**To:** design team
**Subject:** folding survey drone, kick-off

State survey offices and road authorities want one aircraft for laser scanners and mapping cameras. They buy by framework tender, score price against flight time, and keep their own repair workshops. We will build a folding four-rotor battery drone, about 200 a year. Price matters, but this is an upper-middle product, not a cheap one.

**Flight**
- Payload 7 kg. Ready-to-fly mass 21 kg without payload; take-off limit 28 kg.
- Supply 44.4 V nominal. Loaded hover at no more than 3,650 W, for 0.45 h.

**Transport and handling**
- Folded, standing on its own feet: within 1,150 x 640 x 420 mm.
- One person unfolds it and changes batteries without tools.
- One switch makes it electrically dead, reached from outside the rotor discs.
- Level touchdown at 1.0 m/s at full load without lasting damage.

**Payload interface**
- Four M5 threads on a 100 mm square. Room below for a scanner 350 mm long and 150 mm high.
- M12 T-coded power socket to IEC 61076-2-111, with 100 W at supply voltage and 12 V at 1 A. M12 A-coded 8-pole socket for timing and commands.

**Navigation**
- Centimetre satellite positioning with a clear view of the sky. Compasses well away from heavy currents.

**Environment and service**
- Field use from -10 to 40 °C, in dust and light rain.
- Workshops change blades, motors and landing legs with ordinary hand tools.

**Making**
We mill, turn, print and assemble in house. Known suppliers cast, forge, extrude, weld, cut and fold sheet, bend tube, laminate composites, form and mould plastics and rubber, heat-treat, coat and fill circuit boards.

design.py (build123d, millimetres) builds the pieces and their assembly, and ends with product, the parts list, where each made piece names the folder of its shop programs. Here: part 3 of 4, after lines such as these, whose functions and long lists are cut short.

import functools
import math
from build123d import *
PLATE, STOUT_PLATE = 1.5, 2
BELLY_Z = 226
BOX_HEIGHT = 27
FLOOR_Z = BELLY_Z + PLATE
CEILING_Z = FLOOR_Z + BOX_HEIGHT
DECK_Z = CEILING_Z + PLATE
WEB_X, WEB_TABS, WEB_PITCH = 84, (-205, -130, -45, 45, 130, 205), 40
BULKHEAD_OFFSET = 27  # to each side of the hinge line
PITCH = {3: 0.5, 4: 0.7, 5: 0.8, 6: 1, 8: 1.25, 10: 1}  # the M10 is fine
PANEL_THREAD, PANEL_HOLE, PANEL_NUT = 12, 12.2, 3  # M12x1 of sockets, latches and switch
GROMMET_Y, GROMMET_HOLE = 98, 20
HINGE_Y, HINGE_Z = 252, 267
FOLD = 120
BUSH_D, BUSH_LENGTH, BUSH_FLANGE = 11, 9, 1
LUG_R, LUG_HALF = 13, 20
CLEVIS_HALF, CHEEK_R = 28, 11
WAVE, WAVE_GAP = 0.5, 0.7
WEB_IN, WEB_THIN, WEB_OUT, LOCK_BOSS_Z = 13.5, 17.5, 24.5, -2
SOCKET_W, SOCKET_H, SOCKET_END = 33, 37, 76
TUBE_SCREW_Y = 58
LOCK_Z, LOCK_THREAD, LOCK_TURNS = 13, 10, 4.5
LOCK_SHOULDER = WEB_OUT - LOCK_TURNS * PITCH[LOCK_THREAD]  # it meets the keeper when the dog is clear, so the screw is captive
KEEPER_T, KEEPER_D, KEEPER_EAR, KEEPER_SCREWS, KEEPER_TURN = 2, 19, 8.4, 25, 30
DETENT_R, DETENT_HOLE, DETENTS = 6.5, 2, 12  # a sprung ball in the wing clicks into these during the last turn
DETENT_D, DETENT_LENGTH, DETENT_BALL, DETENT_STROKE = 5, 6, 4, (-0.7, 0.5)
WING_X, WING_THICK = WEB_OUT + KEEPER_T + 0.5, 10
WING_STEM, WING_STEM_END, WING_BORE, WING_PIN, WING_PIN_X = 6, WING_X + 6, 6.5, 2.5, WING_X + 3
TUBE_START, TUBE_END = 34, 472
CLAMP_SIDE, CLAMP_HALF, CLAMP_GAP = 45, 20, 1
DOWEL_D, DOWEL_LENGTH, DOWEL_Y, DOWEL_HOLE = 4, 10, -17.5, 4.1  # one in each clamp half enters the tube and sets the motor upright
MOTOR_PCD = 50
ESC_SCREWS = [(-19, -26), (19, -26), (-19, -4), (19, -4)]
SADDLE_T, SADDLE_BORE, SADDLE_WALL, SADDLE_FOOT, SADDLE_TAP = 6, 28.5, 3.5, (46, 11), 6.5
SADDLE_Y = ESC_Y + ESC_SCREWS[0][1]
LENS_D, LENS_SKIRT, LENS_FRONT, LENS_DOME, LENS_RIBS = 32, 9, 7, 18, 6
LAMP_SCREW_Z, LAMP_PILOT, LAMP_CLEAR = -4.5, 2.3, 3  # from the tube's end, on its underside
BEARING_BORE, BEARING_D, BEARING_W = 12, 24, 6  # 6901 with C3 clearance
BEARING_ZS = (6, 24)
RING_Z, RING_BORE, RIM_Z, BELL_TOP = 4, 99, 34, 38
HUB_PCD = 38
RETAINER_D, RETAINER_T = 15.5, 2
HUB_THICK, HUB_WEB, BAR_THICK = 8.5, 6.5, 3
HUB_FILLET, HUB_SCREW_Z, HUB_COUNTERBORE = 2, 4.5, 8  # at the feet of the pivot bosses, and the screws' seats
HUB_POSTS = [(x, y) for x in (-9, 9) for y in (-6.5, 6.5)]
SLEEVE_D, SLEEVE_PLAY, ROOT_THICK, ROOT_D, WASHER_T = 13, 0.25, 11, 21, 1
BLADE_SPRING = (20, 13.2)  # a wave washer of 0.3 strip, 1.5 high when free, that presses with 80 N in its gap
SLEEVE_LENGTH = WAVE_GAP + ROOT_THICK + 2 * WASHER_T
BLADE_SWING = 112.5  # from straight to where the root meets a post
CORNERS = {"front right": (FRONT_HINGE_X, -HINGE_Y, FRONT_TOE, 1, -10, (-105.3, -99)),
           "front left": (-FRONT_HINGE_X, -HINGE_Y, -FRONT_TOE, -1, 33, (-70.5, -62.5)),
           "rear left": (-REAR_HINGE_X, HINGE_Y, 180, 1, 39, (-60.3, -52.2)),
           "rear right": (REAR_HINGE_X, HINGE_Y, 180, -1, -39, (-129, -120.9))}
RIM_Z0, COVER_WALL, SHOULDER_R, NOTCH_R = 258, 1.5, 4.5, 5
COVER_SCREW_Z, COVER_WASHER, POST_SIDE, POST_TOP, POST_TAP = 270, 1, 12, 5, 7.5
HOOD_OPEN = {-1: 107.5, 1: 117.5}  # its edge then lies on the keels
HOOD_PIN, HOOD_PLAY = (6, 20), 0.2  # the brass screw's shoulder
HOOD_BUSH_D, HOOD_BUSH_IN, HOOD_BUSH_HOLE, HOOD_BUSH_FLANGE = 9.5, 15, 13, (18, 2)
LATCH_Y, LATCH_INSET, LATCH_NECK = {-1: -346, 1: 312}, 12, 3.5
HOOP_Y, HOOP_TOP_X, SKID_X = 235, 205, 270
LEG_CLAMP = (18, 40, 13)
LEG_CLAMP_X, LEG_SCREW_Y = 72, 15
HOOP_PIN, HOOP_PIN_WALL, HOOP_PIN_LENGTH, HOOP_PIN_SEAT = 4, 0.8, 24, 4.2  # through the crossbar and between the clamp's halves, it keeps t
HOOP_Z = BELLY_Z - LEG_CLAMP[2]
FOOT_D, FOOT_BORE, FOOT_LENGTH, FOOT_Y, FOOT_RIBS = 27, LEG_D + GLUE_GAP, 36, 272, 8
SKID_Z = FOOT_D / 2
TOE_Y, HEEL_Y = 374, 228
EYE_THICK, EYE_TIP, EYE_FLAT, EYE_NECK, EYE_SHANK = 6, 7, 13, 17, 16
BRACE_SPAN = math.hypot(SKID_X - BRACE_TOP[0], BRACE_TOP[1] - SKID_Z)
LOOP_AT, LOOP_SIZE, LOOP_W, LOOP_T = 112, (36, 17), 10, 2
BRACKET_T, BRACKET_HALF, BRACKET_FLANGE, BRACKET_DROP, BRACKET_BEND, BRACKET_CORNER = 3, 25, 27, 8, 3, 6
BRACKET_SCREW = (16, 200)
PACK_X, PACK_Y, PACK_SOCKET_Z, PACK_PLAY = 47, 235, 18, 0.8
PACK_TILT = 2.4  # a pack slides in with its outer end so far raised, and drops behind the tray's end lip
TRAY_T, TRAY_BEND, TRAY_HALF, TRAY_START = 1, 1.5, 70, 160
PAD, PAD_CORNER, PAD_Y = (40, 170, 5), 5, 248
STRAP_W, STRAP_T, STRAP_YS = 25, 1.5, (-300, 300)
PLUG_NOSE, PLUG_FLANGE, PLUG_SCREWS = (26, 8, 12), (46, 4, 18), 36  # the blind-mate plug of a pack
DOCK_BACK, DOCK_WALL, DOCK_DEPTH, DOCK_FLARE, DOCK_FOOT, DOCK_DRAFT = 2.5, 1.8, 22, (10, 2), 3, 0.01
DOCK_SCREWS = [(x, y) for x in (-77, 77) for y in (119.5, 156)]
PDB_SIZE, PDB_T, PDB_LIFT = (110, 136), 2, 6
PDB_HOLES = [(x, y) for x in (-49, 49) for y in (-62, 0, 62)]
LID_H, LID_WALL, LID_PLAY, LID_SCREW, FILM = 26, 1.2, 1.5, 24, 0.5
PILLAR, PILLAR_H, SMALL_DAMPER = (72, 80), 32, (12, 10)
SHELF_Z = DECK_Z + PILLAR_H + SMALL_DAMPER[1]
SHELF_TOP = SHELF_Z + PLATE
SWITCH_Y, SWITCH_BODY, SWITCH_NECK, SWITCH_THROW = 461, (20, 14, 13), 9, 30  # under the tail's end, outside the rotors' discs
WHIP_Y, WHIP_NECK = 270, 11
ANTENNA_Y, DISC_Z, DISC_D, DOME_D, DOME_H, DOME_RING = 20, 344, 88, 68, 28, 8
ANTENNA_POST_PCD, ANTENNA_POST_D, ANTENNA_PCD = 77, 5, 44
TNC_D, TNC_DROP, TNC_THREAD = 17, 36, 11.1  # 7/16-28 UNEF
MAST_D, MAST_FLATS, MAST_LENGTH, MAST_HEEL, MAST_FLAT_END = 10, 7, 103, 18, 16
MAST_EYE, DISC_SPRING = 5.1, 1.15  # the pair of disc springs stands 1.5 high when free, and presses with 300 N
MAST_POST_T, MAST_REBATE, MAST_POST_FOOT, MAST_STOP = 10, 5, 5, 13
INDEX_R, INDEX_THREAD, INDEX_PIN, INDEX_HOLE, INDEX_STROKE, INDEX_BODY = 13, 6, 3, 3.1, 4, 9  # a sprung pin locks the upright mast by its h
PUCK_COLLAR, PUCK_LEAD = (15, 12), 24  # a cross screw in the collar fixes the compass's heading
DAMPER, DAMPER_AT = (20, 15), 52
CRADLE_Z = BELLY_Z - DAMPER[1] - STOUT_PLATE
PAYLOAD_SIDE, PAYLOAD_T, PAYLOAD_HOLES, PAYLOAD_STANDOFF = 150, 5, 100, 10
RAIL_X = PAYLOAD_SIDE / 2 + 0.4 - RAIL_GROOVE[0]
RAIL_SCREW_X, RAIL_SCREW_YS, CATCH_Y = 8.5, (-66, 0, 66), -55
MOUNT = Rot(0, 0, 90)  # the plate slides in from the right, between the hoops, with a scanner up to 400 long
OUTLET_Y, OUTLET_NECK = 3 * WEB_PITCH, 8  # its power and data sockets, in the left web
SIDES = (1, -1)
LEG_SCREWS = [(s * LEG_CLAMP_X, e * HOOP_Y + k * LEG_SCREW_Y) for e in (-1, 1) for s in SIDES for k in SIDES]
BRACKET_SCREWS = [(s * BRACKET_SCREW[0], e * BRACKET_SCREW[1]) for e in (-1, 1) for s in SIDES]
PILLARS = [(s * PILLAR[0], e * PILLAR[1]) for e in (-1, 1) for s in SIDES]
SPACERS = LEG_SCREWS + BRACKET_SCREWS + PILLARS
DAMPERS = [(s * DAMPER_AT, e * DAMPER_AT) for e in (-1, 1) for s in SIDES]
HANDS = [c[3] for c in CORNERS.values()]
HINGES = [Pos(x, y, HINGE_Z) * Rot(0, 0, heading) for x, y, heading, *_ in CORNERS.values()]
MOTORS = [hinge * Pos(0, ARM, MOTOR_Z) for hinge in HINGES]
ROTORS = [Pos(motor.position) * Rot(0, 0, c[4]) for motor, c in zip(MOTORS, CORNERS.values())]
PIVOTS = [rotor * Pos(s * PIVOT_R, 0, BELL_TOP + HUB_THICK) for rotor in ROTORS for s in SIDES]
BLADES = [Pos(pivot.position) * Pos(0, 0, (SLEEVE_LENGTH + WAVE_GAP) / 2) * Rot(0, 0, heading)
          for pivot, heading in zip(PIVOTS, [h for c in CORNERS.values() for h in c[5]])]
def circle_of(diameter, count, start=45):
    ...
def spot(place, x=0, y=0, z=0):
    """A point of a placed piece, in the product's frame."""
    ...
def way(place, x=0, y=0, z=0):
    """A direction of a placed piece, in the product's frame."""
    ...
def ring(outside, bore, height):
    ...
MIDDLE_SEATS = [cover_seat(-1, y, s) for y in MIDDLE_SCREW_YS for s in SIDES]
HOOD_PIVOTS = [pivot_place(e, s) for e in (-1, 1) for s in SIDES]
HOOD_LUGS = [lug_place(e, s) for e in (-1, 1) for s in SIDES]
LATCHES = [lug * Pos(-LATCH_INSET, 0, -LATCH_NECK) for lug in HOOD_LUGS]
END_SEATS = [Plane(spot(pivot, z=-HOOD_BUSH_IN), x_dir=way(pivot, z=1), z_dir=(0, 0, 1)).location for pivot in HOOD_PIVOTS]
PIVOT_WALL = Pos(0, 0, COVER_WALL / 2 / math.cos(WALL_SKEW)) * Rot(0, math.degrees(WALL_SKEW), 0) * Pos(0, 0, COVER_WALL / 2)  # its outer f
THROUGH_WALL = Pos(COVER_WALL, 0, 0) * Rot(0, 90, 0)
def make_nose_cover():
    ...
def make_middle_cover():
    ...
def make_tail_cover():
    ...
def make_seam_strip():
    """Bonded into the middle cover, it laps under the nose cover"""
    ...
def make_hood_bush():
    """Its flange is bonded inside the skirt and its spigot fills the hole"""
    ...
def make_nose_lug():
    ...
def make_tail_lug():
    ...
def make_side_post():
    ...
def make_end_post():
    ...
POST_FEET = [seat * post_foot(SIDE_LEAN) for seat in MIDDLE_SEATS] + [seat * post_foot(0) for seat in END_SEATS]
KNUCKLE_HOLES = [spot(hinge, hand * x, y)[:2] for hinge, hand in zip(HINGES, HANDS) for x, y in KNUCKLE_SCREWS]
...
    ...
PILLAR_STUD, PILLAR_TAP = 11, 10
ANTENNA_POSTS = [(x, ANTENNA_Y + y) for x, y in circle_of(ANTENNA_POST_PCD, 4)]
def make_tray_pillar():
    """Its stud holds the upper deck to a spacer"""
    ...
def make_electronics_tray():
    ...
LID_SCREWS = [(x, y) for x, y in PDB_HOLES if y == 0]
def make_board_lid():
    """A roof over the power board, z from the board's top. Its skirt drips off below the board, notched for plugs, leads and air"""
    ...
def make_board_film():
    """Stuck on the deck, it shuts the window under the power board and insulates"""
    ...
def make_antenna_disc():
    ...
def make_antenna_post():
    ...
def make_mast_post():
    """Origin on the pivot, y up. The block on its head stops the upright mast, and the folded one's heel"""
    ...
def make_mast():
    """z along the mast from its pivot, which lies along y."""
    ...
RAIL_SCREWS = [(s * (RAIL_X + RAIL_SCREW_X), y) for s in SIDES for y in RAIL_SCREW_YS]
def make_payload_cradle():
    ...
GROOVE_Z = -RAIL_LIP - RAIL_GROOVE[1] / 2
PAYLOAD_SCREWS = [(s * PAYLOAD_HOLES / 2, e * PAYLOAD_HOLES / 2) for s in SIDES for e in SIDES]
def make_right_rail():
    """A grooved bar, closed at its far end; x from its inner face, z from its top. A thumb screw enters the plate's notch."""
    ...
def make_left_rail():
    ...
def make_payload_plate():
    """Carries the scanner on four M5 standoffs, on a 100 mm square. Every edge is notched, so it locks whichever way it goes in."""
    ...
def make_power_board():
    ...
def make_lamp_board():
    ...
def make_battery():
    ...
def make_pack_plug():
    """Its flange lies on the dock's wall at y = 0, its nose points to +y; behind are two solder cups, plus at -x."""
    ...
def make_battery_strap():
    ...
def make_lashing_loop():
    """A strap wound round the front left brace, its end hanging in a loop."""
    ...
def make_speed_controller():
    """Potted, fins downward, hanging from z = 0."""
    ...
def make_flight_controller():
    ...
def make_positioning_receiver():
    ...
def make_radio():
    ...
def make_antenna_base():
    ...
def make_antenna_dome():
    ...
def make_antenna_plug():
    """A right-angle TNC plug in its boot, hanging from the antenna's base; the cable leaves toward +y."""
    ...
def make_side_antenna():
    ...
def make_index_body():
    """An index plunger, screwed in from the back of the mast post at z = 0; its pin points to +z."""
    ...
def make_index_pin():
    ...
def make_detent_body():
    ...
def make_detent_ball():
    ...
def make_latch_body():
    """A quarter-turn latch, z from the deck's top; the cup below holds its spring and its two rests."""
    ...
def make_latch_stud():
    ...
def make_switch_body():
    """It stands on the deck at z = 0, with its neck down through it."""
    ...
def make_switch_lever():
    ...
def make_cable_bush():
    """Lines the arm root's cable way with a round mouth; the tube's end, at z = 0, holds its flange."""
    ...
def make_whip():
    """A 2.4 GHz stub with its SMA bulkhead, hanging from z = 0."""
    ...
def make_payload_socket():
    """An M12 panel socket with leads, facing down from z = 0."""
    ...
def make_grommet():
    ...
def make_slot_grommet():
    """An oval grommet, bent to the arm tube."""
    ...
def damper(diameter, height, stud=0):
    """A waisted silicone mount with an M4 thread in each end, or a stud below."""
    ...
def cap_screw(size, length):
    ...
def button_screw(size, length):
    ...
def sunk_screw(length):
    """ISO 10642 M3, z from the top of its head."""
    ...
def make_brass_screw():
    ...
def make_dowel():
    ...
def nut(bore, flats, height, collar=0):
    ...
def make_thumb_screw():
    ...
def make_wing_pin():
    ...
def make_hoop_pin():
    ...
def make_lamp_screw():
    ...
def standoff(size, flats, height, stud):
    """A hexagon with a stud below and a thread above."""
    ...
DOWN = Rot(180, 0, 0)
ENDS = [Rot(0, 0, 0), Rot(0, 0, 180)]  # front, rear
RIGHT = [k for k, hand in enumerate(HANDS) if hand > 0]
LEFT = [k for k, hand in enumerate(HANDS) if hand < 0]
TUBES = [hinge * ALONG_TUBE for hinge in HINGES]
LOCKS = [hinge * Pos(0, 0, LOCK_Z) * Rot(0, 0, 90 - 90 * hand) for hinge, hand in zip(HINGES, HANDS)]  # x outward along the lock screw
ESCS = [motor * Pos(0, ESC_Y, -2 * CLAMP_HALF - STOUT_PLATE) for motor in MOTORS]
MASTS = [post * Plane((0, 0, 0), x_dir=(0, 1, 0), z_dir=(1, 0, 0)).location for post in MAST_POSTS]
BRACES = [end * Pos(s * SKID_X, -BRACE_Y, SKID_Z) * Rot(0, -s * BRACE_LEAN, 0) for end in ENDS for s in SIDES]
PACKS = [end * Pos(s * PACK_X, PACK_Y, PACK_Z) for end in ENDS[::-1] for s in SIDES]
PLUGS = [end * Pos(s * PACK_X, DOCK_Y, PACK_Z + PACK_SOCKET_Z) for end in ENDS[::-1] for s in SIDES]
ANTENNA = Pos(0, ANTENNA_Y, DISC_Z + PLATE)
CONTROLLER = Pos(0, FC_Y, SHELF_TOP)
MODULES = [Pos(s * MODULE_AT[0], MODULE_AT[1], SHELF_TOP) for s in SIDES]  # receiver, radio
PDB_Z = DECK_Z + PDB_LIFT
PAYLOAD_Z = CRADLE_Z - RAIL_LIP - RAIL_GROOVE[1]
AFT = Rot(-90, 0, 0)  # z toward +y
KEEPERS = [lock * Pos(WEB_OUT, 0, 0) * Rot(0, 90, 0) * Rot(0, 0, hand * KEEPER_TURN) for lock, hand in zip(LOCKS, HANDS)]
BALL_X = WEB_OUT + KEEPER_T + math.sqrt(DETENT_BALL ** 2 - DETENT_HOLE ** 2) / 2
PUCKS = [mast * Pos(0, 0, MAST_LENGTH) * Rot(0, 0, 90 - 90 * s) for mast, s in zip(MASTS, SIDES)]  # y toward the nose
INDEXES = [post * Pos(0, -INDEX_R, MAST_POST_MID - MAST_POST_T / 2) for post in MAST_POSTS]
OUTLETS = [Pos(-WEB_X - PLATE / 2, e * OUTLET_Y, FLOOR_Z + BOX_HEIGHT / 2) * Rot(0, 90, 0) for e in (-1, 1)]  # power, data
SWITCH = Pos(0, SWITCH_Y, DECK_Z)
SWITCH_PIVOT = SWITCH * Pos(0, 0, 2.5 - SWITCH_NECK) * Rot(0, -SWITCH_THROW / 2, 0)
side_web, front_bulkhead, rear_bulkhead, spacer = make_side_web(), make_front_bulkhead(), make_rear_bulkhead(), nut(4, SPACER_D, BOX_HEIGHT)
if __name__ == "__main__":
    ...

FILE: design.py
    battery_tray, battery_pad, battery, battery_strap = make_battery_tray(), make_battery_pad(), make_battery(), make_battery_strap()
    side_post, end_post, grommet, cover_washer = make_side_post(), make_end_post(), make_grommet(), ring(10, 5.2, COVER_WASHER)
    hood_bush, brass_screw, nose_lug, tail_lug, latch_body, latch_stud = make_hood_bush(), make_brass_screw(), make_nose_lug(), make_tail_lug(), make_latch_body(), make_latch_stud()
    pack_dock, pack_plug, payload_socket = make_pack_dock(), make_pack_plug(), make_payload_socket()
    lock_keeper, detent_body, detent_ball, keeper_screw = make_lock_keeper(), make_detent_body(), make_detent_ball(), sunk_screw(8)
    cable_bush, dowel, controller_saddle = make_cable_bush(), make_dowel(), make_controller_saddle()
    right_knuckle, left_knuckle, right_arm_root, left_arm_root = make_right_knuckle(), make_left_knuckle(), make_right_arm_root(), make_left_arm_root()
    hinge_pin, hinge_bush, lock_screw, lock_wing, wing_pin = make_hinge_pin(), make_hinge_bush(), make_lock_screw(), make_lock_wing(), make_wing_pin()
    arm_tube, motor_clamp, controller_plate, speed_controller = make_arm_tube(), make_motor_clamp(), make_controller_plate(), make_speed_controller()
    lamp_board, lamp_lens, lamp_screw, slot_grommet = make_lamp_board(), make_lamp_lens(), make_lamp_screw(), make_slot_grommet()
    motor_base, motor_bell, motor_shaft, retainer = make_motor_base(), make_motor_bell(), make_motor_shaft(), make_retainer()
    stator, magnet_ring = make_stator(), make_magnet_ring()
    outer_ring, inner_ring, bearing_spacer = ring(BEARING_D, 16.4, BEARING_W), ring(15.8, BEARING_BORE, BEARING_W), make_bearing_spacer()
    hub, hub_bar, hub_post, blade_sleeve, blade_washer = make_hub(), make_hub_bar(), make_hub_post(), make_blade_sleeve(), make_blade_washer()
    cw_blade, ccw_blade = make_cw_blade(), make_ccw_blade()
    hoop, hoop_pin, leg_clamp, foot, skid_plug = make_hoop(), make_hoop_pin(), make_leg_clamp(), make_foot(), make_skid_plug()
    brace_tube, brace_eye, brace_bracket = make_brace_tube(), make_brace_eye(), make_brace_bracket()
    tray_pillar, antenna_post, board_standoff = make_tray_pillar(), make_antenna_post(), standoff(3, 5.5, PDB_LIFT, 6)
    mast_post, mast, side_antenna, index_body, index_pin = make_mast_post(), make_mast(), make_side_antenna(), make_index_body(), make_index_pin()
    tray_damper, payload_damper, thumb_screw, payload_standoff = damper(*SMALL_DAMPER, stud=8), damper(*DAMPER), make_thumb_screw(), standoff(5, 10, PAYLOAD_STANDOFF, PAYLOAD_T)
    m3x6, m3x8, m3x10, m4x6, m4x10, m5x10, m5x20, m6x12 = (button_screw(*s) for s in ((3, 6), (3, 8), (3, 10), (4, 6), (4, 10), (5, 10), (5, 20), (6, 12)))
    cap3x30, cap4x10, cap4x16, cap4x35, cap4x50, cap5x16, cap8x25 = (cap_screw(*s) for s in ((3, 30), (4, 10), (4, 16), (4, 35), (4, 50), (5, 16), (8, 25)))
    nut3, nut5, nut6, panel_nut = nut(3, 5.5, 2.4, 1.6), nut(5, 8, 4.7, 1.5), nut(6, 10, 5.2, 1.8), nut(PANEL_THREAD, 15, PANEL_NUT)
    wave8, blade_spring, washer6, disc_spring = ring(16, 8.4, WAVE), ring(*BLADE_SPRING, WAVE_GAP), ring(12, 6.4, 1.6), ring(10, 5.2, DISC_SPRING)

    assembly = Compound(children=[
        Pos(0, 0, BELLY_Z) * make_lower_deck(),  # Lower deck-1
        Pos(0, 0, CEILING_Z) * make_upper_deck(),  # Upper deck-1
        *[Pos(s * WEB_X - PLATE / 2, 0, FLOOR_Z + BOX_HEIGHT / 2) * Plane.YZ.location * side_web for s in SIDES],  # Side web
        *[Pos(0, -HINGE_Y + s * BULKHEAD_OFFSET + PLATE / 2, FLOOR_Z + BOX_HEIGHT / 2) * Rot(90, 0, 0) * front_bulkhead for s in SIDES],  # Front bulkhead
        *[Pos(0, HINGE_Y + s * BULKHEAD_OFFSET + PLATE / 2, FLOOR_Z + BOX_HEIGHT / 2) * Rot(90, 0, 0) * rear_bulkhead for s in SIDES],  # Rear bulkhead
        *[Pos(x, y, FLOOR_Z) * spacer for x, y in SPACERS + MAST_POST_HOLES],  # Spacer
        *[Pos(x, y, BELLY_Z) * DOWN * m4x10 for x, y in PILLARS + MAST_POST_HOLES],  # Belly screw
        *[Pos(x, y, DECK_Z + TRAY_T) * m4x10 for x, y in LEG_SCREWS + BRACKET_SCREWS],  # Deck screw
        *[Pos(0, e * GROMMET_Y, CEILING_Z) * grommet for e in (-1, 1)],  # Grommet

        Pos(0, 0, RIM_Z0) * make_nose_cover(),  # Nose cover-1
        Pos(0, 0, RIM_Z0) * make_middle_cover(),  # Middle cover-1
        Pos(0, 0, RIM_Z0) * make_tail_cover(),  # Tail cover-1
        Pos(0, 0, RIM_Z0) * make_seam_strip(),  # Seam strip-1
        *[seat * side_post for seat in MIDDLE_SEATS],  # Side post
        *[seat * end_post for seat in END_SEATS],  # End post
        *[place * Pos(0, 0, PLATE) * m3x8 for place in POST_FEET],  # Post screw
        *[seat * THROUGH_WALL * cover_washer for seat in MIDDLE_SEATS],  # Cover washer
        *[seat * THROUGH_WALL * Pos(0, 0, COVER_WASHER) * m5x10 for seat in MIDDLE_SEATS],  # Cover screw
        *[pivot * hood_bush for pivot in HOOD_PIVOTS],  # Hood bush
        *[pivot * Pos(0, 0, HOOD_PIN[1] - HOOD_BUSH_IN) * brass_screw for pivot in HOOD_PIVOTS],  # Brass screw
        *[place * nose_lug for place in HOOD_LUGS[:2]],  # Nose lug
        *[place * tail_lug for place in HOOD_LUGS[2:]],  # Tail lug
        *[latch * latch_body for latch in LATCHES],  # Latch body
        *[latch * latch_stud for latch in LATCHES],  # Latch stud
        *[latch * Rot(0, 0, 30) * panel_nut for latch in LATCHES],  # Latch nut

        *[end * Pos(0, -HOOP_Y, HOOP_Z) * hoop for end in ENDS],  # Hoop
        *[end * Pos(s * LEG_CLAMP_X, -HOOP_Y - HOOP_PIN_LENGTH / 2, HOOP_Z) * AFT * hoop_pin for end in ENDS for s in SIDES],  # Hoop pin
        *[end * Pos(s * LEG_CLAMP_X, -HOOP_Y, HOOP_Z) * Rot(a, 0, 0) * leg_clamp for a in (0, 180) for end in ENDS for s in SIDES],  # Leg clamp
        *[Pos(x, y, HOOP_Z - LEG_CLAMP[2]) * DOWN * cap4x35 for x, y in LEG_SCREWS],  # Leg screw
        *[end * Pos(s * SKID_X, -FOOT_Y, SKID_Z) * AFT * foot for end in ENDS for s in SIDES],  # Foot
        *[end * Pos(s * SKID_X, -HEEL_Y, SKID_Z) * AFT * skid_plug for end in ENDS for s in SIDES],  # Skid plug
        *[brace * Pos(0, 0, EYE_NECK) * brace_tube for brace in BRACES],  # Brace tube

        *[brace * place * brace_eye for brace in BRACES for place in (Pos(0, 0, 0), Pos(0, 0, BRACE_SPAN) * DOWN)],  # Brace eye
        *[end * Pos(0, -BRACKET_SCREW[1], BELLY_Z) * Rot(0, 0, -90) * DOWN * brace_bracket for end in ENDS],  # Brace bracket
        *[Pos(x, y, BELLY_Z - BRACKET_T) * DOWN * m4x10 for x, y in BRACKET_SCREWS],  # Bracket screw
        *[brace * Pos(0, EYE_THICK / 2, 0) * AFT * cap5x16 for brace in BRACES],  # Heel screw
        *[brace * Pos(0, -EYE_THICK / 2, BRACE_SPAN) * AFT * DOWN * cap5x16 for brace in BRACES],  # Brace bolt
        *[brace * Pos(0, EYE_THICK / 2 + BRACKET_T, BRACE_SPAN) * AFT * nut5 for brace in BRACES],  # Brace nut
        Pos(spot(BRACES[1], z=LOOP_AT)) * make_lashing_loop(),  # Lashing loop-1

        *[HINGES[k] * right_knuckle for k in RIGHT],  # Right knuckle
        *[HINGES[k] * left_knuckle for k in LEFT],  # Left knuckle
        *[Pos(x, y, z) * side * m5x10 for z, side in ((BELLY_Z, DOWN), (DECK_Z, Rot(0, 0, 0))) for x, y in KNUCKLE_HOLES],  # Knuckle screw
        *[hinge * Rot(a, 0, 0) * Pos(0, 0, LUG_HALF) * hinge_bush for hinge in HINGES for a in (0, 180)],  # Hinge bush
        *[hinge * Pos(0, 0, LUG_HALF + BUSH_FLANGE) * wave8 for hinge in HINGES],  # Hinge spring washer
        *[HINGES[k] * right_arm_root for k in RIGHT],  # Right arm root
        *[HINGES[k] * left_arm_root for k in LEFT],  # Left arm root
        *[hinge * Pos(0, 0, CLEVIS_HALF) * hinge_pin for hinge in HINGES],  # Hinge pin
        *[hinge * Pos(0, 0, -CLEVIS_HALF) * DOWN * washer6 for hinge in HINGES],  # Hinge washer
        *[hinge * Pos(0, 0, -CLEVIS_HALF - 1.6) * DOWN * nut6 for hinge in HINGES],  # Hinge nut
        *[lock * Rot(0, 90, 0) * lock_screw for lock in LOCKS],  # Lock screw
        *[lock * Pos(WING_X, 0, 0) * Rot(90, 0, 0) * lock_wing for lock in LOCKS],  # Lock wing
        *[lock * Pos(WING_PIN_X, WING_THICK / 2, 0) * Rot(90, 0, 0) * wing_pin for lock in LOCKS],  # Wing pin
        *[keeper * lock_keeper for keeper in KEEPERS],  # Lock keeper
        *[keeper * Pos(s * KEEPER_SCREWS / 2, 0, KEEPER_T) * keeper_screw for keeper in KEEPERS for s in SIDES],  # Keeper screw
        *[lock * Pos(WING_X, 0, -DETENT_R) * Rot(0, 90, 0) * detent_body for lock in LOCKS],  # Detent body
        *[lock * Pos(BALL_X, 0, -DETENT_R) * Rot(0, 90, 0) * detent_ball for lock in LOCKS],  # Detent ball
        *[tube * Pos(0, 0, TUBE_START) * cable_bush for tube in TUBES],  # Cable bush
        *[tube * arm_tube for tube in TUBES],  # Arm tube
        *[tube * slot_grommet for tube in TUBES],  # Slot grommet
        *[tube * Pos(0, 0, TUBE_SCREW_Y) * Rot(a, 0, 0) * Pos(0, 0, SOCKET_H / 2) * m4x6 for tube in TUBES for a in (90, -90)],  # Tube screw
        *[motor * half * motor_clamp for motor in MOTORS for half in CLAMP_HALVES],  # Motor clamp
        *[motor * half * Pos(0, DOWEL_Y, CLAMP_HALF - DOWEL_LENGTH - 0.2) * dowel for motor in MOTORS for half in CLAMP_HALVES],  # Clamp dowel
        *[motor * Pos(0, SADDLE_Y + SADDLE_T / 2, -2 * CLAMP_HALF) * Rot(90, 0, 0) * controller_saddle for motor in MOTORS],  # Controller saddle
        *[motor * Pos(0, 0, -2 * CLAMP_HALF - STOUT_PLATE) * controller_plate for motor in MOTORS],  # Controller plate
        *[motor * Pos(x, y, -2 * CLAMP_HALF - STOUT_PLATE) * DOWN * cap4x50 for motor in MOTORS for x, y in circle_of(MOTOR_PCD, 4)],  # Motor screw
        *[esc * speed_controller for esc in ESCS],  # Speed controller
        *[esc * Pos(x, y, -3) * DOWN * m3x10 for esc in ESCS for x, y in ESC_SCREWS],  # Controller screw
        *[esc * Pos(x, y, STOUT_PLATE) * Rot(0, 0, 90) * nut3 for esc in ESCS for x, y in ESC_SCREWS[2:]],  # Controller nut
        *[tube * Pos(0, 0, TUBE_END) * lamp_board for tube in TUBES],  # Lamp board
        *[tube * Pos(0, 0, TUBE_END) * lamp_lens for tube in TUBES],  # Lamp lens
        *[tube * Pos(0, LENS_D / 2, TUBE_END + LAMP_SCREW_Z) * AFT * lamp_screw for tube in TUBES],  # Lamp screw

        *[motor * motor_base for motor in MOTORS],  # Motor base
        *[motor * stator for motor in MOTORS],  # Stator
        *[motor * Pos(0, 0, z) * outer_ring for motor in MOTORS for z in BEARING_ZS],  # Bearing outer ring
        *[rotor * Pos(0, 0, z) * inner_ring for rotor in ROTORS for z in BEARING_ZS],  # Bearing inner ring
        *[rotor * Pos(0, 0, BEARING_ZS[0] + BEARING_W) * bearing_spacer for rotor in ROTORS],  # Bearing spacer
        *[rotor * magnet_ring for rotor in ROTORS],  # Magnet ring
        *[rotor * motor_bell for rotor in ROTORS],  # Motor bell
        *[rotor * motor_shaft for rotor in ROTORS],  # Motor shaft
        *[rotor * Pos(0, 0, BEARING_ZS[0] - RETAINER_T) * retainer for rotor in ROTORS],  # Retainer
        *[rotor * Pos(0, 0, BEARING_ZS[0] - RETAINER_T) * DOWN * m6x12 for rotor in ROTORS],  # Retainer screw
        *[rotor * Pos(0, 0, BELL_TOP) * hub for rotor in ROTORS],  # Hub
        *[rotor * Pos(x, y, BELL_TOP + HUB_SCREW_Z) * cap4x10 for rotor in ROTORS for x, y in circle_of(HUB_PCD, 4)],  # Hub screw
        *[rotor * Pos(x, y, BELL_TOP + HUB_WEB) * hub_post for rotor in ROTORS for x, y in HUB_POSTS],  # Hub post
        *[rotor * Pos(0, 0, BELL_TOP + HUB_THICK + SLEEVE_LENGTH) * hub_bar for rotor in ROTORS],  # Hub bar
        *[pivot * blade_sleeve for pivot in PIVOTS],  # Blade sleeve
        *[pivot * blade_spring for pivot in PIVOTS],  # Blade spring washer
        *[pivot * Pos(0, 0, z) * blade_washer for pivot in PIVOTS for z in (WAVE_GAP, SLEEVE_LENGTH - WASHER_T)],  # Blade washer
        *[pivot * Pos(0, 0, SLEEVE_LENGTH + BAR_THICK) * cap8x25 for pivot in PIVOTS],  # Blade bolt
        *[BLADES[2 * k + n] * cw_blade for k in RIGHT for n in (0, 1)],  # CW blade
        *[BLADES[2 * k + n] * ccw_blade for k in LEFT for n in (0, 1)],  # CCW blade

        *[end * Pos(0, PACK_Y, DECK_Z) * battery_tray for end in ENDS[::-1]],  # Battery tray
        *[end * Pos(0, 0, DECK_Z) * pack_dock for end in ENDS[::-1]],  # Pack dock
        *[end * Pos(x, y, DECK_Z + DOCK_FOOT) * m3x10 for end in ENDS[::-1] for x, y in DOCK_SCREWS],  # Dock screw
        *[end * Pos(x, y, CEILING_Z) * DOWN * nut3 for end in ENDS[::-1] for x, y in DOCK_SCREWS],  # Dock nut
        *[plug * pack_plug for plug in PLUGS],  # Pack plug
        *[plug * Pos(s * PLUG_SCREWS / 2, -DOCK_BACK, 0) * AFT * DOWN * m3x6 for plug in PLUGS for s in SIDES],  # Plug screw
        *[pack * Pos(0, PAD_Y - PACK_Y, -PAD[2]) * battery_pad for pack in PACKS],  # Battery pad
        *[pack * battery for pack in PACKS],  # Battery
        *[Pos(0, y, CEILING_Z) * battery_strap for y in STRAP_YS],  # Battery strap

        Pos(0, 0, PDB_Z) * make_power_board(),  # Power board-1
        *[Pos(x, y, DECK_Z) * board_standoff for x, y in PDB_HOLES],  # Board standoff
        *[Pos(x, y, CEILING_Z) * DOWN * nut3 for x, y in PDB_HOLES],  # Standoff nut
        *[Pos(x, y, PDB_Z + PDB_T) * m3x6 for x, y in PDB_HOLES if (x, y) not in LID_SCREWS],  # Board screw
        Pos(0, 0, DECK_Z) * make_board_film(),  # Board film-1
        Pos(0, 0, PDB_Z + PDB_T) * make_board_lid(),  # Board lid-1
        *[Pos(x, y, PDB_Z + PDB_T + LID_SCREW) * cap3x30 for x, y in LID_SCREWS],  # Lid screw
        SWITCH * make_switch_body(),  # Main switch-1
        SWITCH_PIVOT * make_switch_lever(),  # Switch lever-1
        SWITCH * Pos(0, 0, -PLATE) * DOWN * panel_nut,  # Switch nut-1
        *[Pos(x, y, DECK_Z) * tray_pillar for x, y in PILLARS],  # Tray pillar
        *[Pos(x, y, DECK_Z + PILLAR_H) * tray_damper for x, y in PILLARS],  # Tray damper
        Pos(0, 0, SHELF_Z) * make_electronics_tray(),  # Electronics tray-1
        *[Pos(x, y, SHELF_TOP) * m4x6 for x, y in PILLARS],  # Tray screw
        CONTROLLER * make_flight_controller(),  # Flight controller-1
        MODULES[0] * make_positioning_receiver(),  # Positioning receiver-1
        MODULES[1] * make_radio(),  # Radio-1
        *[Pos(x, y, SHELF_TOP) * antenna_post for x, y in ANTENNA_POSTS],  # Antenna post
        *[Pos(x, y, z) * side * m3x8 for z, side in ((SHELF_Z, DOWN), (DISC_Z + PLATE, Rot(0, 0, 0))) for x, y in ANTENNA_POSTS],  # Antenna post screw
        Pos(0, ANTENNA_Y, DISC_Z) * make_antenna_disc(),  # Antenna disc-1
        ANTENNA * make_antenna_base(),  # Antenna base-1
        ANTENNA * make_antenna_dome(),  # Antenna dome-1
        ANTENNA * make_antenna_plug(),  # Antenna plug-1
        *[ANTENNA * Pos(x, y, -PLATE) * DOWN * m3x6 for x, y in circle_of(ANTENNA_PCD, 4, 0)],  # Antenna screw
        Pos(0, WHIP_Y, BELLY_Z) * make_whip(),  # Whip antenna-1
        Pos(0, WHIP_Y, FLOOR_Z) * nut(6.35, 8, 2),  # Whip nut-1
        *[post * mast_post for post in MAST_POSTS],  # Mast post
        *[Pos(x, y, DECK_Z + MAST_POST_FOOT) * cap4x16 for x, y in MAST_POST_HOLES],  # Mast post screw
        *[place * index_body for place in INDEXES],  # Index body
        *[place * index_pin for place in INDEXES],  # Index pin
        *[place * mast for place in MASTS],  # Mast
        *[puck * side_antenna for puck in PUCKS],  # Side antenna
        *[puck * Pos(0, -PUCK_COLLAR[0] / 2, -PUCK_COLLAR[1] / 2) * Rot(90, 0, 0) * m3x10 for puck in PUCKS],  # Collar screw
        *[post * Pos(0, 0, MAST_FLATS / 2) * disc_spring for post in MAST_POSTS],  # Mast disc spring
        *[post * Pos(0, 0, MAST_FLATS / 2 + DISC_SPRING) * m5x20 for post in MAST_POSTS],  # Mast bolt
        *[post * Pos(0, 0, MAST_POST_MID - MAST_POST_T / 2) * DOWN * nut5 for post in MAST_POSTS],  # Mast nut

        *[Pos(x, y, CRADLE_Z + STOUT_PLATE) * payload_damper for x, y in DAMPERS],  # Payload damper
        *[Pos(x, y, z) * side * m4x6 for z, side in ((FLOOR_Z, Rot(0, 0, 0)), (CRADLE_Z, DOWN)) for x, y in DAMPERS],  # Damper screw
        MOUNT * Pos(0, 0, CRADLE_Z) * make_payload_cradle(),  # Payload cradle-1
        MOUNT * Pos(RAIL_X, 0, CRADLE_Z) * make_right_rail(),  # Right rail-1
        MOUNT * Pos(-RAIL_X, 0, CRADLE_Z) * make_left_rail(),  # Left rail-1
        *[MOUNT * Pos(x, y, CRADLE_Z + STOUT_PLATE) * m3x8 for x, y in RAIL_SCREWS],  # Rail screw
        Pos(0, 0, PAYLOAD_Z) * make_payload_plate(),  # Payload plate-1
        *[Pos(x, y, PAYLOAD_Z) * DOWN * payload_standoff for x, y in PAYLOAD_SCREWS],  # Payload standoff
        *[MOUNT * Pos(s * (PAYLOAD_SIDE / 2 + 10), CATCH_Y, CRADLE_Z + GROOVE_Z) * Rot(0, 90 * s, 0) * thumb_screw for s in SIDES],  # Thumb screw
        OUTLETS[0] * payload_socket,  # Payload socket-1
        OUTLETS[1] * payload_socket,  # Data socket-1
        *[outlet * Pos(0, 0, PLATE) * panel_nut for outlet in OUTLETS],  # Socket nut
    ])

    def of(name, group=0, count=1):
        """The names of the copies of a piece that belong to one of several like groups."""
        return [f"{name}-{group * count + n + 1}" for n in range(count)]

    def one(name, k=0):
        return f"{name}-{k + 1}"

    def every(name, count):
        return of(name, 0, count)

    def handed(name, k):
        return one(("Right " if HANDS[k] > 0 else "Left ") + name, k // 2)

    def blades_of(k):
        return of("CW blade" if HANDS[k] > 0 else "CCW blade", k // 2, 2)

    def made(material, finish, *names):
        return {name: {"folder": name.lower().replace(" ", "_"), "material": material, "finish": finish} for name in names}

    def standard(code, *names, finish="blackened steel"):
        return {name: {"bought": code, "finish": finish} for name in names}

    def unit(name, finish, grams, material, *threads):
        return {"bought": name, "finish": finish, "grams": grams, "material": material, **({"threads": list(threads)} if threads else {})}

    def thread(male, size, z0, z1, x=0, y=0, pitch=None):
        return {"male": male, "d": size, "pitch": pitch or PITCH[size], "from": [x, y, z0], "to": [x, y, z1]}

    def put(copies, side=(0, 0, 1), travel=40):
        return {"put": [copies] if isinstance(copies, str) else copies, "from": side, "travel": travel}

    def group(name, first, *steps):
        return {"group": name, "steps": [{"put": [first]}, *steps]}

    NAMES, ARMS, BELOW, BLACK = list(CORNERS), range(4), (0, 0, -1), "#1c1d20 anodised aluminium"
    MAST_NAMES = ["right mast", "left mast"]
    MOTOR_KIT = "frameless brushless outrunner motor 9320, 36 slots, 42 poles, 110 rpm/V, 50 V, 34 A, 55 A peak"
    BLADE_PAIR = "carbon folding propeller blade 33 inch, {}, of a matched and balanced pair, bushed eye, 5,500 rpm"
    DETENT = "press-in ball plunger 5 x 6, stainless, spring 8 to 18 N"
    INDEX = "index plunger M6 with pull knob, pin 3, stroke 4, spring 4 to 12 N"
    LATCH = "captive quarter-turn wing latch M12x1, sprung 20 N, with rests open and shut"
    TOGGLE = "sealed toggle switch M12x1 with locking lever and leads, 60 V 1 A"

    pieces = {
        **made("aluminium 7075-T6", BLACK, "Lower deck", "Upper deck", "Side web", "Front bulkhead", "Rear bulkhead", "Electronics tray", "Controller plate",
               "Payload cradle", "Payload plate", "Right knuckle", "Left knuckle", "Right arm root", "Left arm root", "Hub", "Hub bar", "Lock wing", "Leg clamp", "Motor clamp", "Mast"),
        **made("aluminium 7075-T6", "#c4a54e anodised aluminium", "Antenna disc"),
        **made("aluminium 6061-T6", BLACK, "Controller saddle", "Side post", "End post", "Skid plug", "Brace tube", "Brace eye", "Arm tube",
               "Motor base", "Motor bell", "Hub post", "Tray pillar", "Mast post", "Right rail", "Left rail"),
        **made("alloy steel 42CrMo4", "black paint", "Hoop"),
        **made("aluminium 5052-H32", BLACK, "Battery tray", "Brace bracket"),
        **made("stainless steel 303", "stainless steel", "Motor shaft", "Bearing spacer", "Retainer", "Blade sleeve", "Hinge pin"),
        **made("stainless steel 420", "stainless steel", "Lock screw"),
        **made("stainless steel 304", "blackened steel", "Lock keeper"),
        **made("phosphor bronze", "bronze", "Hinge bush"),
        **made("brass C360", "brass", "Antenna post"),
        **made("ABS", "#85838a paint", "Nose cover", "Middle cover", "Tail cover"),
        **made("PA12", "black plastic", "Seam strip", "Hood bush", "Nose lug", "Tail lug", "Board lid"),
        **made("PC-ABS V0", "black plastic", "Pack dock"),
        **made("PET", "black plastic", "Board film"),
        **made("acetal (POM)", "black plastic", "Blade washer"),
        **made("PC", "clear", "Lamp lens"),
        **made("rubber EPDM", "black rubber", "Foot"),
        **made("foam", "black foam", "Battery pad"),
        **made("FR4", "green plastic", "Power board"),
        **made("FR4", "black plastic", "Lamp board"),
        **standard("ISO7380 M3x6", "Board screw", "Antenna screw", "Plug screw"),
        **standard("ISO7380 M3x8", "Post screw", "Rail screw"),
        **standard("ISO7380 M3x8", "Antenna post screw", finish="brass"),
        **standard("ISO7380 M3x10", "Controller screw", "Dock screw", "Collar screw"),
        **standard("ISO7380 M4x6", "Tube screw", "Tray screw", "Damper screw"),
        **standard("ISO7380 M4x10", "Belly screw", "Deck screw", "Bracket screw"),
        **standard("ISO7380 M5x20", "Mast bolt"),
        **standard("ISO7380 M5x10", "Cover screw", "Knuckle screw"),
        **standard("ISO7380 M6x12", "Retainer screw"),
        **standard("TAPPING 2.9x6.5", "Lamp screw"),
        **standard("ISO10642 M3x8", "Keeper screw"),
        **standard("ISO2338 4x10", "Clamp dowel", finish="stainless steel"),
        **standard("ISO4762 M3x30", "Lid screw"),
        **standard("ISO4762 M4x16", "Mast post screw"),
        **standard("ISO4762 M4x10", "Hub screw"),
        **standard("ISO4762 M4x35", "Leg screw"),
        **standard("ISO4762 M4x50", "Motor screw"),
        **standard("ISO4762 M5x16", "Heel screw", "Brace bolt"),
        **standard("ISO4762 M8x25", "Blade bolt"),
        **standard("ISO10511 M3", "Standoff nut", "Controller nut", "Dock nut"),
        **standard("ISO7040 M5", "Brace nut", "Mast nut"),
        **standard("ISO7040 M6", "Hinge nut"),
        **standard("ISO7089 M6", "Hinge washer"),
        **standard("DIN137 M8", "Hinge spring washer"),
        **standard("BEARING 6901", "Bearing outer ring", "Bearing inner ring", finish="steel"),
        "CW blade": {"bought": BLADE_PAIR.format("clockwise"), "finish": "#3b3d40 plastic", "grams": 70},
        "CCW blade": {"bought": BLADE_PAIR.format("anticlockwise"), "finish": "#3b3d40 plastic", "grams": 70},
        "Blade spring washer": unit("wave spring washer 13.2 x 20 x 0.3, free height 1.5, 80 N at 0.7", "blackened steel", 0.4, "spring steel"),
        "Wing pin": unit("slotted pin ISO 8752 2.5 x 10", "blackened steel", 0.3, "spring steel"),
        "Hoop pin": unit("slotted pin ISO 8752 4 x 24", "blackened steel", 1.5, "spring steel"),
        "Detent body": unit(DETENT, "stainless steel", 0.4, "stainless steel 303"),
        "Detent ball": unit(DETENT, "stainless steel", 0.3, "stainless steel 420"),
        "Index body": unit(INDEX, "blackened steel", 4, "stainless steel 303", thread(True, INDEX_THREAD, 0, MAST_POST_T - MAST_REBATE - 0.2)),
        "Index pin": unit(INDEX, "blackened steel", 3, "stainless steel 420"),
        "Latch body": unit(LATCH, BLACK, 4, "aluminium 6061-T6", thread(True, PANEL_THREAD, -PLATE, LATCH_NECK, pitch=1)),
        "Latch stud": unit(LATCH, "blackened steel", 7, "stainless steel 303"),
        "Main switch": unit(TOGGLE, "black plastic", 12, "PA6-GF30", thread(True, PANEL_THREAD, 0, -SWITCH_NECK, pitch=1)),
        "Switch lever": unit(TOGGLE, "nickel", 5, "brass C360"),
        "Brass screw": unit("button-head shoulder screw 6 x 20, M5, brass", "brass", 6, "brass C360", thread(True, 5, -HOOD_PIN[1], -HOOD_PIN[1] - POST_TAP)),
        "Spacer": unit("hexagon spacer M4 x 27, 8 across flats, aluminium", BLACK, 3.2, "aluminium 6061-T6", thread(False, 4, 0, BOX_HEIGHT)),
        "Cable bush": unit("flanged nylon cable bush 20 x 24 x 9", "black plastic", 1.5, "PA6"),
        "Mast disc spring": unit("pair of disc springs DIN 2093 A10, 10 x 5.2 x 0.5", "blackened steel", 0.5, "spring steel"),
        "Slot grommet": unit("oval rubber grommet 20 x 14 x 1.5", "black rubber", 1, "rubber EPDM"),
        "Stator": unit(MOTOR_KIT, "copper", 415, "electrical steel M270-35A"),
        "Magnet ring": unit(MOTOR_KIT, "black paint", 190, "mild steel S235"),
        "Speed controller": unit("sensorless speed controller 80 A, 22 to 52 V, potted", BLACK, 105, "aluminium 6063-T6"),
        "Battery": unit("semi-solid lithium-polymer battery 6S 22.2 V 22 Ah, 110 A, 210 A peak, in a hard case, with protection, thermistor and blind-mate socket", "#2a2c31 plastic", 1950, "PVC"),
        "Battery strap": unit("hook-and-loop strap 25 x 600", "black fabric", 14, "fabric"),
        "Pack plug": unit("blind-mate battery plug, two floating poles, 60 V, 120 A, 250 A peak", "black plastic", 18, "PA6-GF30",
                          *[{**thread(False, 3, 0, 0), "from": [s * PLUG_SCREWS / 2, 0, 0], "to": [s * PLUG_SCREWS / 2, PLUG_FLANGE[1], 0]} for s in SIDES]),
        "Lashing loop": unit("hook-and-loop strap 10 x 150", "black fabric", 2, "fabric"),
        "Cover washer": unit("rubber washer 5 x 10 x 1", "black rubber", 0.1, "rubber EPDM"),
        "Flight controller": unit("flight controller 5 V 4 W, coated, redundant inertial sensors and barometer, for outside compasses", "dark grey paint", 70, "aluminium 6061-T6"),
        "Positioning receiver": unit("RTK positioning receiver 5 V 2 W", BLACK, 50, "aluminium 6061-T6"),
        "Radio": unit("2.4 GHz control and telemetry radio 5 V 3 W", BLACK, 50, "aluminium 6061-T6"),
        "Antenna base": unit("multi-band GNSS antenna 68 mm, TNC", "#c4a54e anodised aluminium", 55, "aluminium 6061-T6", thread(True, TNC_THREAD, -3, -12, pitch=0.907),
                             *[thread(False, 3, 0, 6, x, y) for x, y in circle_of(ANTENNA_PCD, 4, 0)]),
        "Antenna dome": unit("multi-band GNSS antenna 68 mm, TNC", "white plastic", 50, "ASA"),
        "Antenna plug": unit("right-angle TNC plug with boot", "black plastic", 18, "brass C360", thread(False, TNC_THREAD, -3, -12, pitch=0.907)),
        "Side antenna": unit("GNSS and compass module 60 mm, 5 V 0.5 W, with cable and collar for a 10 mm mast", "white plastic", 40, "ASA"),
        "Whip antenna": unit("2.4 GHz stub antenna with right-angle SMA bulkhead and lead", "black plastic", 14, "brass C360", thread(True, 6.35, 0, WHIP_NECK, pitch=0.706)),
        "Whip nut": unit("SMA nut 1/4-36", "brass", 0.4, "brass C360", thread(False, 6.35, 0, 2, pitch=0.706)),
        "Payload socket": unit("M12 power panel socket, T-coded, 4 poles, 63 V 12 A, with leads", "nickel", 14, "brass C360", thread(True, PANEL_THREAD, 0, OUTLET_NECK, pitch=1)),
        "Data socket": unit("M12 panel socket, A-coded, 8 poles, with leads", "nickel", 14, "brass C360", thread(True, PANEL_THREAD, 0, OUTLET_NECK, pitch=1)),
        **{name: unit("panel nut M12x1", "nickel", 2, "brass C360", thread(False, PANEL_THREAD, 0, PANEL_NUT, pitch=1)) for name in ("Socket nut", "Latch nut", "Switch nut")},
        "Payload standoff": unit("hexagon standoff M5 x 10, male and female", "stainless steel", 6, "stainless steel 303", thread(True, 5, 0, -PAYLOAD_T), thread(False, 5, PAYLOAD_STANDOFF, 2)),
        "Grommet": unit("rubber grommet 17 x 20 x 1.5", "black rubber", 1, "rubber EPDM"),
        "Tray damper": unit("silicone vibration mount 12 x 10, M4 male and female", "dark grey rubber", 3, "silicone", thread(True, 4, 0, -8), thread(False, 4, SMALL_DAMPER[1], SMALL_DAMPER[1] - 6.5)),
        "Payload damper": unit("fail-safe silicone vibration mount 20 x 15, M4 female", "dark grey rubber", 9, "silicone", thread(False, 4, 0, 6.5), thread(False, 4, DAMPER[1], DAMPER[1] - 6.5)),
        "Board standoff": unit("hexagon standoff M3 x 6, male and female", "brass", 1.2, "brass C360", thread(True, 3, 0, -6), thread(False, 3, PDB_LIFT, PDB_LIFT - 5)),
        "Thumb screw": unit("knurled thumb screw DIN 653 M4x12 with locking patch", "stainless steel", 7, "stainless steel 303", thread(True, 4, 0, -12)),
    }
    pieces["Lock screw"]["threads"] = [thread(True, LOCK_THREAD, WEB_IN, LOCK_SHOULDER)]
    pieces["Tray pillar"]["threads"] = [thread(True, 4, -1.2, -PILLAR_STUD), thread(False, 4, PILLAR_H, PILLAR_H - PILLAR_TAP)]
    for side, hand in (("Right", 1), ("Left", -1)):
        pieces[side + " arm root"]["threads"] = [{**thread(False, LOCK_THREAD, 0, 0), "from": [hand * WEB_IN, 0, LOCK_Z], "to": [hand * WEB_OUT, 0, LOCK_Z]}]

    bodies, joints, stops, followers, drives = {"frame": ["Lower deck-1"]}, [], [], [], []
    WALLS = every("Side web", 2) + every("Front bulkhead", 2) + every("Rear bulkhead", 2)
    # Screws in tapped metal take thread locker, except those of the middle cover and the hand screws; only those of motors and rotors are listed
    joins = [*[[wall, deck, "glue"] for wall in WALLS for deck in ("Lower deck-1", "Upper deck-1")],  # tabs, and a fillet of epoxy on each side
             ["Seam strip-1", "Middle cover-1", "glue"], ["Board film-1", "Upper deck-1", "glue"],
             *[[anchor, "Upper deck-1", "glue"] for anchor in every("Latch nut", 4)],
             *[[one("Battery strap", e), pack, "tie"] for e in (0, 1) for pack in of("Battery", e, 2)],  # through the deck's slots and closed by hook and loop
             ["Lashing loop-1", "Brace tube-2", "tie"],  # closed by hook and loop
             *[[module, "Electronics tray-1", "glue"] for module in ("Flight controller-1", "Positioning receiver-1", "Radio-1")]]  # by double-sided tape
    THREAD_LOCKED = [("Retainer screw", 1, "Motor shaft"), ("Hub screw", 4, "Motor bell"), ("Blade bolt", 2, "Hub"), ("Motor screw", 4, "Motor base")]
    UNLOCKED = 360 * LOCK_TURNS
    straight = {}  # each blade's turn from where it lies to its place in flight
    for k, name in enumerate(NAMES):
        arm, lock, detent, rotor = name + " arm", name + " lock", name + " detent", name + " rotor"
        bodies[arm] = [handed("arm root", k), *(one(n, k) for n in ("Hinge pin", "Hinge washer", "Hinge nut", "Lock keeper", "Cable bush", "Arm tube", "Slot grommet", "Controller plate", "Speed controller")),
                       *(one(n, k) for n in ("Lamp board", "Lamp lens", "Lamp screw", "Motor base", "Stator", "Controller saddle")), *of("Controller nut", k, 2), *of("Keeper screw", k, 2),
                       *of("Tube screw", k, 2), *of("Motor clamp", k, 2), *of("Clamp dowel", k, 2), *of("Motor screw", k, 4), *of("Controller screw", k, 4), *of("Bearing outer ring", k, 2)]
        bodies[lock] = [one(n, k) for n in ("Lock screw", "Lock wing", "Wing pin", "Detent body")]
        bodies[detent] = [one("Detent ball", k)]
        bodies[rotor] = [*(one(n, k) for n in ("Motor bell", "Magnet ring", "Motor shaft", "Bearing spacer", "Retainer", "Retainer screw", "Hub", "Hub bar")), *of("Bearing inner ring", k, 2),
                         *of("Hub screw", k, 4), *of("Hub post", k, 4), *of("Blade sleeve", k, 2), *of("Blade spring washer", k, 2), *of("Blade washer", k, 4), *of("Blade bolt", k, 2)]
        joints += [{"name": arm, "type": "hinge", "on": "frame", "moves": arm, "at": spot(HINGES[k]), "axis": [0, 0, -HANDS[k]], "range": [0, FOLD],
                    "after": {lock: UNLOCKED, **({NAMES[3 - k] + " lock": UNLOCKED, NAMES[3 - k] + " arm": FOLD} if k < 2 else {})},
                    "holds_by": [one("Lock screw", k), handed("knuckle", k)]},
                   {"name": lock, "type": "screw", "on": arm, "moves": lock, "at": spot(LOCKS[k], WEB_OUT), "axis": way(LOCKS[k], x=1), "pitch": PITCH[LOCK_THREAD], "range": [0, UNLOCKED],
                    "holds_by": [one("Detent ball", k), one("Lock keeper", k)]},
                   {"name": detent, "type": "slide", "on": lock, "moves": detent, "at": spot(LOCKS[k], BALL_X, 0, -DETENT_R), "axis": way(LOCKS[k], x=1), "range": list(DETENT_STROKE)},
                   {"name": rotor, "type": "hinge", "on": arm, "moves": rotor, "at": spot(MOTORS[k]), "axis": [0, 0, -HANDS[k]]}]
        stops += [{"joint": arm, "at": end, "between": [handed("arm root", k), handed("knuckle", k)]} for end in (0, FOLD)]
        stops.append({"joint": lock, "at": UNLOCKED, "between": [one("Lock screw", k), one("Lock keeper", k)]})
        followers.append({"joint": detent, "between": [one("Detent ball", k), one("Lock keeper", k)], "toward": -1})
        # 0.087 N m an ampere; loaded hover takes 2.4 N m. The speed is the bare motor's on empty packs: the propeller holds it to 4,100 rpm
        drives.append({"joint": rotor, "by": [one("Stator", k), one("Magnet ring", k)], "rated": 2.9, "peak": 4.6, "speed": 4400 * 6})
        for n, blade in enumerate(blades_of(k)):
            joint = f"{name} blade {n + 1}"
            straight[joint] = round((CORNERS[name][4] + 180 * n - CORNERS[name][5][n] + 180) % 360 - 180, 1)
            bodies[joint] = [blade]
            joints.append({"name": joint, "type": "hinge", "on": rotor, "moves": joint, "at": spot(BLADES[2 * k + n]), "axis": [0, 0, 1],
                           "range": [straight[joint] - BLADE_SWING, straight[joint] + BLADE_SWING], "holds_by": [of("Blade washer", 2 * k + n, 2)[1], blade]})
        joins += [*[[bush, handed("knuckle", k), "press"] for bush in of("Hinge bush", k, 2)],
                  [one("Arm tube", k), handed("arm root", k), "glue"], [one("Lamp board", k), one("Lamp lens", k), "glue"],
                  [one("Wing pin", k), one("Lock wing", k), "press"], [one("Wing pin", k), one("Lock screw", k), "press"],  # the free pin is 2.8 across
                  [one("Stator", k), one("Motor base", k), "glue"], [one("Magnet ring", k), one("Motor bell", k), "glue"], [one("Motor shaft", k), one("Motor bell", k), "press"],
                  [one("Detent body", k), one("Lock wing", k), "press"], [one("Controller saddle", k), one("Arm tube", k), "glue"],
                  *[[pin, half, "press"] for pin, half in zip(of("Clamp dowel", k, 2), of("Motor clamp", k, 2))],
                  *[[race, one("Motor base", k), "glue"] for race in of("Bearing outer ring", k, 2)],
                  *[[race, one("Motor shaft", k), "press"] for race in of("Bearing inner ring", k, 2)],
                  *[[screw, one(tapped, k), "glue"] for kind, count, tapped in THREAD_LOCKED for screw in of(kind, k, count)],
                  [one("Foot", k), one("Hoop", k // 2), "glue"], [one("Skid plug", k), one("Hoop", k // 2), "glue"],
                  [one("Hoop pin", k), one("Hoop", k // 2), "press"],  # the free pin is 4.4 across
                  *[[eye, one("Brace tube", k), "glue"] for eye in of("Brace eye", k, 2)],
                  [one("Battery pad", k), one("Battery tray", k // 2), "glue"]]
    # A mast that is left folded turns its compass on edge, and the controller will not arm
    for k, name in enumerate(MAST_NAMES):
        pin = name + " pin"
        bodies[name], bodies[pin] = [one("Mast", k), one("Side antenna", k), one("Collar screw", k)], [one("Index pin", k)]
        joints += [{"name": name, "type": "hinge", "on": "frame", "moves": name, "at": spot(MAST_POSTS[k]), "axis": way(MAST_POSTS[k], z=1), "range": [0, 90],
                    "after": {pin: INDEX_STROKE}, "holds_by": [one("Mast disc spring", k), one("Mast", k)]},
                   {"name": pin, "type": "slide", "on": "frame", "moves": pin, "at": spot(INDEXES[k]), "axis": way(INDEXES[k], z=-1), "range": [0, INDEX_STROKE],
                    "holds_by": [one("Index body", k), one("Index pin", k)]}]
        stops += [{"joint": name, "at": end, "between": [one("Mast", k), one("Mast post", k)]} for end in (0, 90)]
    masts_up = dict.fromkeys(MAST_NAMES, 90)
    spread = {name + " arm": FOLD for name in NAMES[::-1]}

    for joint in joints:
        if "blade" in joint["name"]:
            partner = next(other for other in straight if other[:-1] == joint["name"][:-1] and other != joint["name"])
            joint["after"] = {**masts_up, **spread, partner: straight[partner]}
        elif "rotor" in joint["name"]:
            joint["after"] = {**masts_up, **spread, **straight}
        elif "arm" in joint["name"]:
            joint["after"] = {**masts_up, **joint["after"]}
    for n, (e, name) in enumerate(((-1, "Nose"), (1, "Tail"))):
        hood, latches = name.lower() + " hood", [f"{side} {name.lower()} latch" for side in ("right", "left")]
        bodies[hood] = [one(name + " cover"), *of("Hood bush", n, 2), *every(name + " lug", 2)]
        joins += [[fitting, one(name + " cover"), "glue"] for fitting in bodies[hood][1:]]
        joints.append({"name": hood, "type": "hinge", "on": "frame", "moves": hood, "at": spot(HOOD_PIVOTS[2 * n]), "axis": [-e, 0, 0], "range": [0, HOOD_OPEN[e]],
                       "after": {**masts_up, **spread, **straight, **dict.fromkeys(latches, 90)}, "holds_by": [one("Latch stud", 2 * n), one(name + " lug")]})
        stops += [{"joint": hood, "at": 0, "between": [one(name + " lug"), one("Latch body", 2 * n)]}, {"joint": hood, "at": HOOD_OPEN[e], "between": [one(name + " cover"), "Side web-1"]}]
        for k, latch in enumerate(latches, 2 * n):
            bodies[latch] = [one("Latch stud", k)]
            joints.append({"name": latch, "type": "hinge", "on": "frame", "moves": latch, "at": spot(LATCHES[k]), "axis": [0, 0, 1], "range": [0, 90], "holds_by": [one("Latch body", k), one("Latch stud", k)]})
    bodies["main switch"] = ["Switch lever-1"]
    joints.append({"name": "main switch", "type": "hinge", "on": "frame", "moves": "main switch", "at": spot(SWITCH_PIVOT), "axis": [0, 1, 0], "range": [0, SWITCH_THROW],
                   "holds_by": ["Main switch-1", "Switch lever-1"]})

    def gear_steps(e):
        """A hoop with its feet, clamped under the box, then its two braces."""
        aft = way(ENDS[e], y=1)
        steps = [put(one("Brace bracket", e), BELOW), put(of("Bracket screw", e, 2), BELOW, 15), put(of("Leg clamp", e, 2), BELOW),
                 group(f"hoop {e + 1}", one("Hoop", e), put(of("Foot", e, 2), aft, 70), put(of("Skid plug", e, 2), aft, 25), put(of("Hoop pin", e, 2), aft, 25)), put(f"@hoop {e + 1}", BELOW),
                 put(of("Leg clamp", e + 2, 2), BELOW, 20), put(of("Leg screw", e, 4), BELOW)]
        for k in (2 * e, 2 * e + 1):
            lower, upper = of("Brace eye", k, 2)
            steps += [group(f"brace {k + 1}", one("Brace tube", k), put(lower, way(BRACES[k], z=-1), 25), put(upper, way(BRACES[k], z=1), 25)), put(f"@brace {k + 1}", way(BRACES[k], x=-SIDES[k % 2]), 30)]
        return steps + [put(of("Heel screw", e, 2), aft, 20), put(of("Brace bolt", e, 2), way(ENDS[e], y=-1), 20), put(of("Brace nut", e, 2), aft, 12)]

    def arm_steps(k):
        """The motor is built first, then the arm round it."""
        name, out, along = NAMES[k], way(LOCKS[k], x=1), way(TUBES[k], z=1)
        (lower_outer, upper_outer), (lower_inner, upper_inner) = of("Bearing outer ring", k, 2), of("Bearing inner ring", k, 2)
        return [group(name + " bell", one("Motor bell", k), put(one("Motor shaft", k)), put(one("Magnet ring", k), BELOW)),
                group(name + " motor", one("Motor base", k), put([lower_outer, lower_inner], BELOW, 20), put(one("Bearing spacer", k)), put([upper_outer, upper_inner]), put(one("Stator", k)),
                      put(f"@{name} bell"), put(one("Retainer", k), BELOW, 15), put(one("Retainer screw", k), BELOW, 20)),
                *[group(f"{name} clamp {n + 1}", one("Motor clamp", 2 * k + n), put(one("Clamp dowel", 2 * k + n), (0, 0, s), 15)) for n, s in enumerate(SIDES)],
                group(name + " arm", handed("arm root", k), put(one("Cable bush", k), along, 60), put(one("Arm tube", k), along, 50), put(one("Slot grommet", k), way(TUBES[k], y=1), 15),
                      *[put(screw, way(TUBES[k], y=s), 12) for screw, s in zip(of("Tube screw", k, 2), (-1, 1))],
                      put(one("Controller saddle", k), along, 140), put(f"@{name} clamp 1"), put(f"@{name} motor"), put(f"@{name} clamp 2", BELOW), put(one("Controller plate", k), BELOW),
                      put(of("Motor screw", k, 4), BELOW, 55), put(one("Speed controller", k), BELOW), put(of("Controller screw", k, 4), BELOW, 25), put(of("Controller nut", k, 2), travel=8)),
                put(one("Hinge spring washer", k), travel=5), put(f"@{name} arm", out, 130),
                put(one("Hinge pin", k), travel=70), put(one("Hinge washer", k), BELOW, 12), put(one("Hinge nut", k), BELOW, 10),
                group(name + " lamp", one("Lamp lens", k), put(one("Lamp board", k), way(TUBES[k], z=-1), 20)), put(f"@{name} lamp", along, 30), put(one("Lamp screw", k), way(TUBES[k], y=1), 10)]

    def lock_steps(k):
        out = way(LOCKS[k], x=1)
        return [put(one("Lock screw", k), out, 20), put(one("Lock keeper", k), out, 12), put(of("Keeper screw", k, 2), out, 12),
                group(NAMES[k] + " wing", one("Lock wing", k), put([one("Detent body", k), one("Detent ball", k)], way(LOCKS[k], x=-1), 10)),
                put(f"@{NAMES[k]} wing", out, 10), put(one("Wing pin", k), way(HINGES[k], y=-1), 12)]

    def propeller_steps(k):
        """Of two folded blades the one whose leading edge overlaps goes on last."""
        washers = of("Blade washer", k, 4)
        return [put(one("Hub", k)), put(of("Hub screw", k, 4)), put(of("Hub post", k, 4)), put(of("Blade sleeve", k, 2)), put(of("Blade spring washer", k, 2)), put(washers[::2]),
                *[put(blade) for blade in blades_of(k)[::-HANDS[k]]], put(washers[1::2]), put(one("Hub bar", k)), put(of("Blade bolt", k, 2))]

    def pack_step(k):
        """Nose down into the dock, until its socket is home and its outer end drops."""
        tilt = math.radians(PACK_TILT)
        return {**put(one("Battery", k), way(PACKS[k], 0, math.cos(tilt), math.sin(tilt)), 360),
                "turn": {"at": spot(PLUGS[k], 0, PLUG_FLANGE[1], PLUG_FLANGE[2] / 2), "axis": way(PACKS[k], x=1), "angle": PACK_TILT}}

    def hood_steps(n, name):
        copies = (2 * n, 2 * n + 1)
        return [group(name + " hood", one(name + " cover"), *[put(one("Hood bush", k), way(HOOD_PIVOTS[k] * PIVOT_WALL, z=-1), 15) for k in copies],
                      *[put(one(name + " lug", k % 2), way(HOOD_LUGS[k], x=-1), 15) for k in copies]),
                put(f"@{name} hood", travel=110), *[put(one("Brass screw", k), way(HOOD_PIVOTS[k], z=1), 30) for k in copies],
                *[{**put([one("Latch body", k), one("Latch stud", k)], BELOW, 20), "turn": {"at": spot(LATCHES[k]), "axis": [0, 0, 1], "angle": 90}} for k in copies]]

    spacers, post_screws = every("Spacer", 20), every("Post screw", 8)
    order = [
        {"put": ["Lower deck-1"]},
        put(every("Payload damper", 4), BELOW), put(of("Damper screw", 0, 4)),
        put("Whip antenna-1", BELOW), put("Whip nut-1"),
        *[step for k in ARMS for step in (group(NAMES[k] + " knuckle", handed("knuckle", k), put(of("Hinge bush", k, 2)[0]), put(of("Hinge bush", k, 2)[1], BELOW)), put(f"@{NAMES[k]} knuckle"))],
        put(of("Knuckle screw", 0, 16), BELOW), put(spacers[12:16]), put(of("Belly screw", 0, 4), BELOW), put(WALLS[2:]), put("Side web-1"),
        group("left web", "Side web-2", put(["Payload socket-1", "Data socket-1"], (-1, 0, 0)), put(every("Socket nut", 2), (1, 0, 0))), put("@left web"),
        *[group(f"dock {e + 1}", one("Pack dock", e), put(of("Pack plug", e, 2), way(ENDS[e], y=-1)), put(of("Plug screw", e, 4), way(ENDS[e], y=1))) for e in (0, 1)],
        *[group(f"mast post {k + 1}", one("Mast post", k), put([one("Index body", k), one("Index pin", k)], way(post, z=-1), 12)) for k, post in enumerate(MAST_POSTS)],
        # The other spacers are screwed tight to the upper deck first, so the box closes over nothing loose
        group("upper deck", "Upper deck-1", put(every("Grommet", 2)), put("Board film-1"), put(every("Board standoff", 6)), put(every("Standoff nut", 6), BELOW),
              put(every("End post", 4)), put(post_screws[4:], BELOW), put(every("Latch nut", 4)),
              *[{"put": copies, "path": [(0, 0, s * (SWITCH_NECK + 0.5)), way(SWITCH_PIVOT, z=s * 30)]} for copies, s in zip((["Main switch-1", "Switch lever-1"], ["Switch nut-1"]), SIDES)],
              put(every("Battery tray", 2)), put("@mast post 1"), put("@mast post 2"), put(every("Deck screw", 12)), put(every("Mast post screw", 4), travel=20), put(spacers[:12] + spacers[16:], BELOW),
              put("@dock 1"), put("@dock 2"), put(every("Dock screw", 8), travel=15), put(every("Dock nut", 8), BELOW)),
